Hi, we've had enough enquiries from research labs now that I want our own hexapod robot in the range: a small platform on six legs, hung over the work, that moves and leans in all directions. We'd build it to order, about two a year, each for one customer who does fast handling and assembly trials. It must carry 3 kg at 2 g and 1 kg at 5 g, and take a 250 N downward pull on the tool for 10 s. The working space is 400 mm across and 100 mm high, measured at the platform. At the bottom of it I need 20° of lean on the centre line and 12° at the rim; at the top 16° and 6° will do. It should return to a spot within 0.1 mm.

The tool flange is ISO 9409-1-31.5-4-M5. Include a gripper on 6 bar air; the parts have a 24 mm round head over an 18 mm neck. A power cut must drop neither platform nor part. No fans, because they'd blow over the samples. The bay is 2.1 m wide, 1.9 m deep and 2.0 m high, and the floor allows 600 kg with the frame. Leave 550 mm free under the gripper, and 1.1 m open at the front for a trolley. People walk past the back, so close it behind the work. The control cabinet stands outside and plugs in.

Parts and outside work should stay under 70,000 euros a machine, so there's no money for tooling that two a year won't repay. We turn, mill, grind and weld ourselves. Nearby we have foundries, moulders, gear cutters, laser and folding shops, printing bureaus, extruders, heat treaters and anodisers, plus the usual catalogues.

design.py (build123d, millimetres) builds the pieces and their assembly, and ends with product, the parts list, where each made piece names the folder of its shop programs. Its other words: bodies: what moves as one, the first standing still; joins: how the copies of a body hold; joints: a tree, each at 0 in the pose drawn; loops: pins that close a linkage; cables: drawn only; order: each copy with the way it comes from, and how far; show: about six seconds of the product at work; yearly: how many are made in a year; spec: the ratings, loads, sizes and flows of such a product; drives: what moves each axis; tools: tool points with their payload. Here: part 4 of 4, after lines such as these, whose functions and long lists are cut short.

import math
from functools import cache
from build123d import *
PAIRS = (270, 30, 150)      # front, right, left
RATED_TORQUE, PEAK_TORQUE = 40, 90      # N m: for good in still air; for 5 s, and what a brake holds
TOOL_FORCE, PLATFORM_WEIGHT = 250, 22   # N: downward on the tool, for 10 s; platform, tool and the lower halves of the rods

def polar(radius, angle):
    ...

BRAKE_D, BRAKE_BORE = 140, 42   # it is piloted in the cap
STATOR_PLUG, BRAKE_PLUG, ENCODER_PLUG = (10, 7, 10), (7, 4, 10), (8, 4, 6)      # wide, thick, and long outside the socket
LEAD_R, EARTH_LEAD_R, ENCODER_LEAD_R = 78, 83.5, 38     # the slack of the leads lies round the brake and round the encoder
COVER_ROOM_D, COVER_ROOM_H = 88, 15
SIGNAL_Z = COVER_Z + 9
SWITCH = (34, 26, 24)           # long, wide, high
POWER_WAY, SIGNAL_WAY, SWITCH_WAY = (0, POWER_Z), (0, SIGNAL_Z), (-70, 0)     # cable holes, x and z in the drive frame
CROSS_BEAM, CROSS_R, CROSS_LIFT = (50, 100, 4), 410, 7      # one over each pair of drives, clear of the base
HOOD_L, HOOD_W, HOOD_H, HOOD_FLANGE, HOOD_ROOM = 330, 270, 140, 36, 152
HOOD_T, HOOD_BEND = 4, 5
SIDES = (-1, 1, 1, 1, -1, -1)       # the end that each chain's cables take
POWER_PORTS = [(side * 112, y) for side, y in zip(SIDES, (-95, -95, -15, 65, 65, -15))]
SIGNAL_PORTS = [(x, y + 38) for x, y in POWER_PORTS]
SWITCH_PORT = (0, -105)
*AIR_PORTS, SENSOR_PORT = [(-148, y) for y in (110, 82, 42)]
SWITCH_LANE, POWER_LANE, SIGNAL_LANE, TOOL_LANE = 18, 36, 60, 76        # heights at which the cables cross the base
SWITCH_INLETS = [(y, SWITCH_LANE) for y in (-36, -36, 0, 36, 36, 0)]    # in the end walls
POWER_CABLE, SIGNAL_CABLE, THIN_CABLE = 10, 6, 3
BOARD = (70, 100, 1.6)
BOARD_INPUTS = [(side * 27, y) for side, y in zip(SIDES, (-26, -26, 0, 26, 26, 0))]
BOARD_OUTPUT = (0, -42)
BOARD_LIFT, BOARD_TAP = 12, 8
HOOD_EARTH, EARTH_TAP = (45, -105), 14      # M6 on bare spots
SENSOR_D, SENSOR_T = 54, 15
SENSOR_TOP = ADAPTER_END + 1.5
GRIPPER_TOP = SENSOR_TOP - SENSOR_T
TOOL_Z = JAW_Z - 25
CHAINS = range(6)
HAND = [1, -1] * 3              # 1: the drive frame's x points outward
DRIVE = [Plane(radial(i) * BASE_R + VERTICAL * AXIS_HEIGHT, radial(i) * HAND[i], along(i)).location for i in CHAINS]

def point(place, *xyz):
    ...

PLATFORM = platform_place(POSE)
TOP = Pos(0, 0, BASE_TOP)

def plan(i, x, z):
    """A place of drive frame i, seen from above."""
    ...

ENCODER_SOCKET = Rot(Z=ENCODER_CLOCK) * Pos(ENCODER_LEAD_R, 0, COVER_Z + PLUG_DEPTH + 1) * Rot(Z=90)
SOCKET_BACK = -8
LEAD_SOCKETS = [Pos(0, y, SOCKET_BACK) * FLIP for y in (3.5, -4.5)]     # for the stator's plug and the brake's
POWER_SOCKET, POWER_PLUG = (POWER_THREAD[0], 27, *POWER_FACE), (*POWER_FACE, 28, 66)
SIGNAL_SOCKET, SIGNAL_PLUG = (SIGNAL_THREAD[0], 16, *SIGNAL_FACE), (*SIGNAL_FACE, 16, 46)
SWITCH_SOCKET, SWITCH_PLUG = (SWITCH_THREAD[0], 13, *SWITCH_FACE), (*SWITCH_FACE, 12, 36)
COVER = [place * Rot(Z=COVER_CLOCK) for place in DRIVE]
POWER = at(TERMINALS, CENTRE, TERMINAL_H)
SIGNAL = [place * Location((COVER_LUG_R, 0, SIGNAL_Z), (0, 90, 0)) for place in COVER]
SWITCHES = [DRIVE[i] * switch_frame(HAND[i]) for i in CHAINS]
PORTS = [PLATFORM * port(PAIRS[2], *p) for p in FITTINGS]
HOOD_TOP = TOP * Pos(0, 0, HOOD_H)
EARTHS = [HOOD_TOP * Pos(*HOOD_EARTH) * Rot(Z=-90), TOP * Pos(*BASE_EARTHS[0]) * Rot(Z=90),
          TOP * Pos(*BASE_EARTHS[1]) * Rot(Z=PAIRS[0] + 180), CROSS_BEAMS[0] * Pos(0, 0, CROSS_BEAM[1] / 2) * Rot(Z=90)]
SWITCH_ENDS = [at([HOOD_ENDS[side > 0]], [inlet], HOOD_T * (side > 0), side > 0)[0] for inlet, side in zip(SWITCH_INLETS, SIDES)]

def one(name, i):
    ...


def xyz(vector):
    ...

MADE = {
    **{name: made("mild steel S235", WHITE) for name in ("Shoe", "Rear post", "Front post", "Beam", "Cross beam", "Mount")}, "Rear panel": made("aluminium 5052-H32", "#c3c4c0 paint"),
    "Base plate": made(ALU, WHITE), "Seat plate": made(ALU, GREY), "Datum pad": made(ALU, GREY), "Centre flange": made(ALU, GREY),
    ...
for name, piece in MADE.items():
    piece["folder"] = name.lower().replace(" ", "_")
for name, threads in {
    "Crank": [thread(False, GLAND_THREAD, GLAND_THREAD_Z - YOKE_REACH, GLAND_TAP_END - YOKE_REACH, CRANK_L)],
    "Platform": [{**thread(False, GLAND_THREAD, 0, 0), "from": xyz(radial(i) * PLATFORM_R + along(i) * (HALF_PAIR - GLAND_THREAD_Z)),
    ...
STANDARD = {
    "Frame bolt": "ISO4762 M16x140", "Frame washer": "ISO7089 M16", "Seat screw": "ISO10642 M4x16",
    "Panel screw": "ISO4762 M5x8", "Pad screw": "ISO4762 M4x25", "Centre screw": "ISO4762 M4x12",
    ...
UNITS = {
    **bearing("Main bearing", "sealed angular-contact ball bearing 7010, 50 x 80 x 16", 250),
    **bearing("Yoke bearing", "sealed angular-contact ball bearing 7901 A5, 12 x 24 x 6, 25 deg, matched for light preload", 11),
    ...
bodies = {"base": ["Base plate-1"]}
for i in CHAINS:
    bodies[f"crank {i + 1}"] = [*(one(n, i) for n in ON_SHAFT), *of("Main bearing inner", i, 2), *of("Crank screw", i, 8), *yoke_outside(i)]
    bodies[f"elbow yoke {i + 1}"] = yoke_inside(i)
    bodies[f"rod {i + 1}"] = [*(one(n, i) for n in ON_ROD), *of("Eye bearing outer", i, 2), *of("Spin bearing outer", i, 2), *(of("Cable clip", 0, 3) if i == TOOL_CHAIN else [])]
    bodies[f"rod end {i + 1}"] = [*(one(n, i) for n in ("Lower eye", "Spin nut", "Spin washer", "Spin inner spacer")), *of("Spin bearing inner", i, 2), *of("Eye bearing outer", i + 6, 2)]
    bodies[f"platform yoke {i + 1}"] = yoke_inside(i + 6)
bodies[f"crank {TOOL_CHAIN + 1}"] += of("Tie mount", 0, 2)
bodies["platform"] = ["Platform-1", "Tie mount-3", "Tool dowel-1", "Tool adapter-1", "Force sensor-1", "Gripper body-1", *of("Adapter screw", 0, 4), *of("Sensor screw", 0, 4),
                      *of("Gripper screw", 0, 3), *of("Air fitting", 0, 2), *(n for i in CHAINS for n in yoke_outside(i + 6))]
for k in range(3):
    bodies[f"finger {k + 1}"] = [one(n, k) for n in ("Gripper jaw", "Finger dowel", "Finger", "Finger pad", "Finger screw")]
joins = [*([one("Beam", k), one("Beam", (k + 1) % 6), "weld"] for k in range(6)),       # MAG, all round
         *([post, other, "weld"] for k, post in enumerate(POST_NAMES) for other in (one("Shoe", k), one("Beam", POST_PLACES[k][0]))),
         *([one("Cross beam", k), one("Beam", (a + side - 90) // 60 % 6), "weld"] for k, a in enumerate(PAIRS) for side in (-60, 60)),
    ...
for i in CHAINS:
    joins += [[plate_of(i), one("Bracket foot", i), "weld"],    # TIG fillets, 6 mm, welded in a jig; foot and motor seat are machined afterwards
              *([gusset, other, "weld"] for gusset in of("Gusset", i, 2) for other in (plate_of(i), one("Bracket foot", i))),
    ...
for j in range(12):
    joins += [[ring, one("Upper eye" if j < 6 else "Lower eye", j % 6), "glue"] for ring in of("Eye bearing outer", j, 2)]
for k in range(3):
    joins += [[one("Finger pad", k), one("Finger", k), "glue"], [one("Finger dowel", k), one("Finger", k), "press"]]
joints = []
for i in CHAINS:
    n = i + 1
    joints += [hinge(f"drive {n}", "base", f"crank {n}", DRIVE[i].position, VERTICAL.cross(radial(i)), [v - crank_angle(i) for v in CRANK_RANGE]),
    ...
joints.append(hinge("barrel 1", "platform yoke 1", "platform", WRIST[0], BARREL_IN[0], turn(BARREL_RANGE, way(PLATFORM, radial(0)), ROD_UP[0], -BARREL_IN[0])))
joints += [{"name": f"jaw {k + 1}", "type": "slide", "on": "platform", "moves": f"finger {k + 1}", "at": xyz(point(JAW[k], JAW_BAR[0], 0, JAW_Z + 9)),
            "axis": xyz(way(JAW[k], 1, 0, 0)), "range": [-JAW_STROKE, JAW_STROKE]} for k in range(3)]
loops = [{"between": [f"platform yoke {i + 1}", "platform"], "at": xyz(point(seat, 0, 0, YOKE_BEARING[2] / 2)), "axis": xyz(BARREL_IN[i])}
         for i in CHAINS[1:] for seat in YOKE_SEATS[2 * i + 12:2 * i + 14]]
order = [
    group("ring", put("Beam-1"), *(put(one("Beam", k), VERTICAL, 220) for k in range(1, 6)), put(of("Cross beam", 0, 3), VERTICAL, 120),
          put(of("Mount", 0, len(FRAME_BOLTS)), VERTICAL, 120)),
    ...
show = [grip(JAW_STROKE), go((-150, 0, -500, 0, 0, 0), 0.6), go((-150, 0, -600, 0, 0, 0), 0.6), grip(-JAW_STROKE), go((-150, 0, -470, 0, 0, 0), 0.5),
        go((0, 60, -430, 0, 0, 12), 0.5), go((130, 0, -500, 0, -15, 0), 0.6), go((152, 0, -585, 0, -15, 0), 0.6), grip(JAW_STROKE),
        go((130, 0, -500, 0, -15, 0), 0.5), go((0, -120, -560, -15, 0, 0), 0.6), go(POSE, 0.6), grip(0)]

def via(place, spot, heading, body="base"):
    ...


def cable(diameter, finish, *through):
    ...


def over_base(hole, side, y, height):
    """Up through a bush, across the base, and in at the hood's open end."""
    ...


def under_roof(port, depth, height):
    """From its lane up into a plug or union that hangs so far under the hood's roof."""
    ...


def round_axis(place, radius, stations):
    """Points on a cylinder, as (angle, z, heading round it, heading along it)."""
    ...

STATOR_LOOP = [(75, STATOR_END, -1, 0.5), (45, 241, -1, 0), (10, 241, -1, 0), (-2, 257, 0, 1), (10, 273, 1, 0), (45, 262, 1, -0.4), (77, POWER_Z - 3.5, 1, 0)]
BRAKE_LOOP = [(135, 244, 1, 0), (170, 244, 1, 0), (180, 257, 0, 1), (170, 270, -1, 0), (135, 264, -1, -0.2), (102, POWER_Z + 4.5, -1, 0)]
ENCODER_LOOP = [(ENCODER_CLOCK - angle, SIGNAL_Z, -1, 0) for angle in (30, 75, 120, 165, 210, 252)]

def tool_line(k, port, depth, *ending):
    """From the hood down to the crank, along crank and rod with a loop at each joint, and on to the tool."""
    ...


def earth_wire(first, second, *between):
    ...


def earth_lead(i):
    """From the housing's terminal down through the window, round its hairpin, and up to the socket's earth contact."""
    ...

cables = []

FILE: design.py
for i in CHAINS:
    drive, side, (x, y) = DRIVE[i], SIDES[i], BOARD_INPUTS[i]
    cables += [
        cable(POWER_CABLE, "black rubber", via(POWER[i], (0, 0, POWER_PLUG[3]), (0, 0, 1)), *over_base(plan(i, *POWER_WAY), side, POWER_PORTS[i][1], POWER_LANE)[1:],
              *under_roof(POWER_PORTS[i], HOOD_T + POWER_PLUG[3], POWER_LANE)),
        cable(SIGNAL_CABLE, "black rubber", via(SIGNAL[i], (0, 0, SIGNAL_PLUG[3]), (0, 0, 1)), via(drive, (-99, 109, SIGNAL_Z), (0, 1, 0)),
              *(via(drive, (reach, 135, SIGNAL_Z), (1, 0, 0)) for reach in (-73, -32)),
              *over_base(plan(i, *SIGNAL_WAY), side, SIGNAL_PORTS[i][1], SIGNAL_LANE), *under_roof(SIGNAL_PORTS[i], HOOD_T + SIGNAL_PLUG[3], SIGNAL_LANE)),
        cable(THIN_CABLE, "dark grey rubber", via(SWITCHES[i], (SWITCH[0] - 8, 0, -SWITCH[2]), (0, 0, -1)), via(drive, (HAND[i] * (SWITCH_WAY[0] - 4), 118, 35), (0, 1, -1.5)),
              *over_base(plan(i, HAND[i] * (SWITCH_WAY[0] - 4), 6), side, *SWITCH_INLETS[i]), via(SWITCH_ENDS[i], (0, 0, SWITCH_PLUG[3]), (0, 0, -1))),
        cable(THIN_CABLE, "dark grey rubber", via(SWITCH_ENDS[i], (0, 0, SOCKET_BACK), (0, 0, -1)), via(TOP, (x + side * 26, y * 1.2, BOARD_LIFT + 22), (0, 0, 1)),
              via(TOP, (x + side * 13, y * 1.1, BOARD_LIFT + 36), (-side, 0, 0)), via(TOP, (x, y, BOARD_LIFT + 22), (0, 0, -1)), via(TOP, (x, y, BOARD_LIFT + BOARD[2] + 1), (0, 0, -1))),
        cable(5, "black rubber", *round_axis(drive, LEAD_R, STATOR_LOOP), via(POWER[i] * LEAD_SOCKETS[0], (0, 0, STATOR_PLUG[2]), (0, 0, -1))),
        cable(3, "blue rubber", via(drive * Rot(Z=115), (BRAKE_D / 2, 0, BRAKE_LOOP[0][1]), (0.7, 1, 0)), *round_axis(drive, LEAD_R, BRAKE_LOOP),
              via(POWER[i] * LEAD_SOCKETS[1], (0, 0, BRAKE_PLUG[2]), (0, 0, -1))),
        earth_lead(i),
        cable(3, "grey rubber", via(drive * ENCODER_SOCKET, (-ENCODER_PLUG[0] / 2 - 0.5, 0, ENCODER_PLUG[2] / 2), (-1, 0, 0)), *round_axis(drive, ENCODER_LEAD_R, ENCODER_LOOP),
              via(COVER[i], (COVER_ROOM_D / 2 + 6, 0, SIGNAL_Z), (1, 0, 0)), via(SIGNAL[i], (0, 0, SOCKET_BACK), (0, 0, 1))),
    ]
cables += [
    cable(5, "grey rubber", via(TOP, (*BOARD_OUTPUT, BOARD_LIFT + BOARD[2] + 1), (0, 0, 1)), via(HOOD_TOP, (*SWITCH_PORT, SOCKET_BACK), (0, 0, 1))),
    *(tool_line(k, AIR_PORTS[k], 14, via(PLATFORM, (-22 - 4 * k, 52 + 2 * k, GRIPPER_TOP + 2), (-1, -1, -0.6), "platform"), via(PORTS[k], (0, 0, 10), (0, 0, -1), "platform")) for k in (0, 1)),
    tool_line(2, SENSOR_PORT, HOOD_T + SIGNAL_PLUG[3], via(PLATFORM, (0, 45, SENSOR_TOP + 8), (0, 0, -1), "platform"), via(PLATFORM, (0, SENSOR_D / 2, SENSOR_TOP - 8), (0, -1, 0), "platform")),
    earth_wire(*EARTHS[:2], via(TOP, (HOOD_EARTH[0], -HOOD_W / 2 - 24, HOOD_H - 35), (0, 0, -1))),
    earth_wire(*EARTHS[2:], via(TOP, (*polar(CROSS_R + 60, PAIRS[0]), CROSS_BEAM[1] / 2 + CROSS_LIFT), (0, 0, 1))),
]

product = {
    "name": "HEXA six-crank parallel robot",
    "yearly": 2,
    "pieces": {**MADE, **{name: {"bought": standard, **({"finish": "zinc steel"} if name.endswith(("screw", "bolt")) else {})} for name, standard in STANDARD.items()}, **UNITS},
    "bodies": bodies,
    "joins": joins,
    "joints": joints,
    "loops": loops,
    "drives": [*({"joint": f"drive {i + 1}", "by": [one("Stator", i), one("Rotor", i)], "rated": RATED_TORQUE, "peak": PEAK_TORQUE, "speed": 1200, "brake": True} for i in CHAINS),
               *({"joint": f"jaw {k + 1}", "by": ["Gripper body-1", one("Gripper jaw", k)], "rated": 140, "peak": 140, "speed": 100} for k in range(3))],     # one piston moves all three jaws and shares its 420 N among them
    "tools": [{"on": "Gripper body-1", "at": xyz(point(PLATFORM, 0, 0, TOOL_Z)), "payload_kg": 3}],      # in every permitted pose: 3 kg at 2 g, 1 kg at 5 g
    "cables": cables,
    "order": order,
    "show": show,
    "spec": {"grams": 470000,
             "mates": [["Platform-1", "PCD 31.5"]],
             "loads": [{"joint": "drive 1", "newton_metres": PEAK_TORQUE}, {"on": "Gripper body-1", "newtons": TOOL_FORCE, "way": [0, 0, -1]}],
             "flows": [{"of": "air", "bar": 6, "in": xyz(point(HOOD_TOP, *AIR_PORTS[k], 12)), "out": xyz(point(PORTS[k], 0, 0, -2)), "bore": 1.8} for k in (0, 1)]},
}
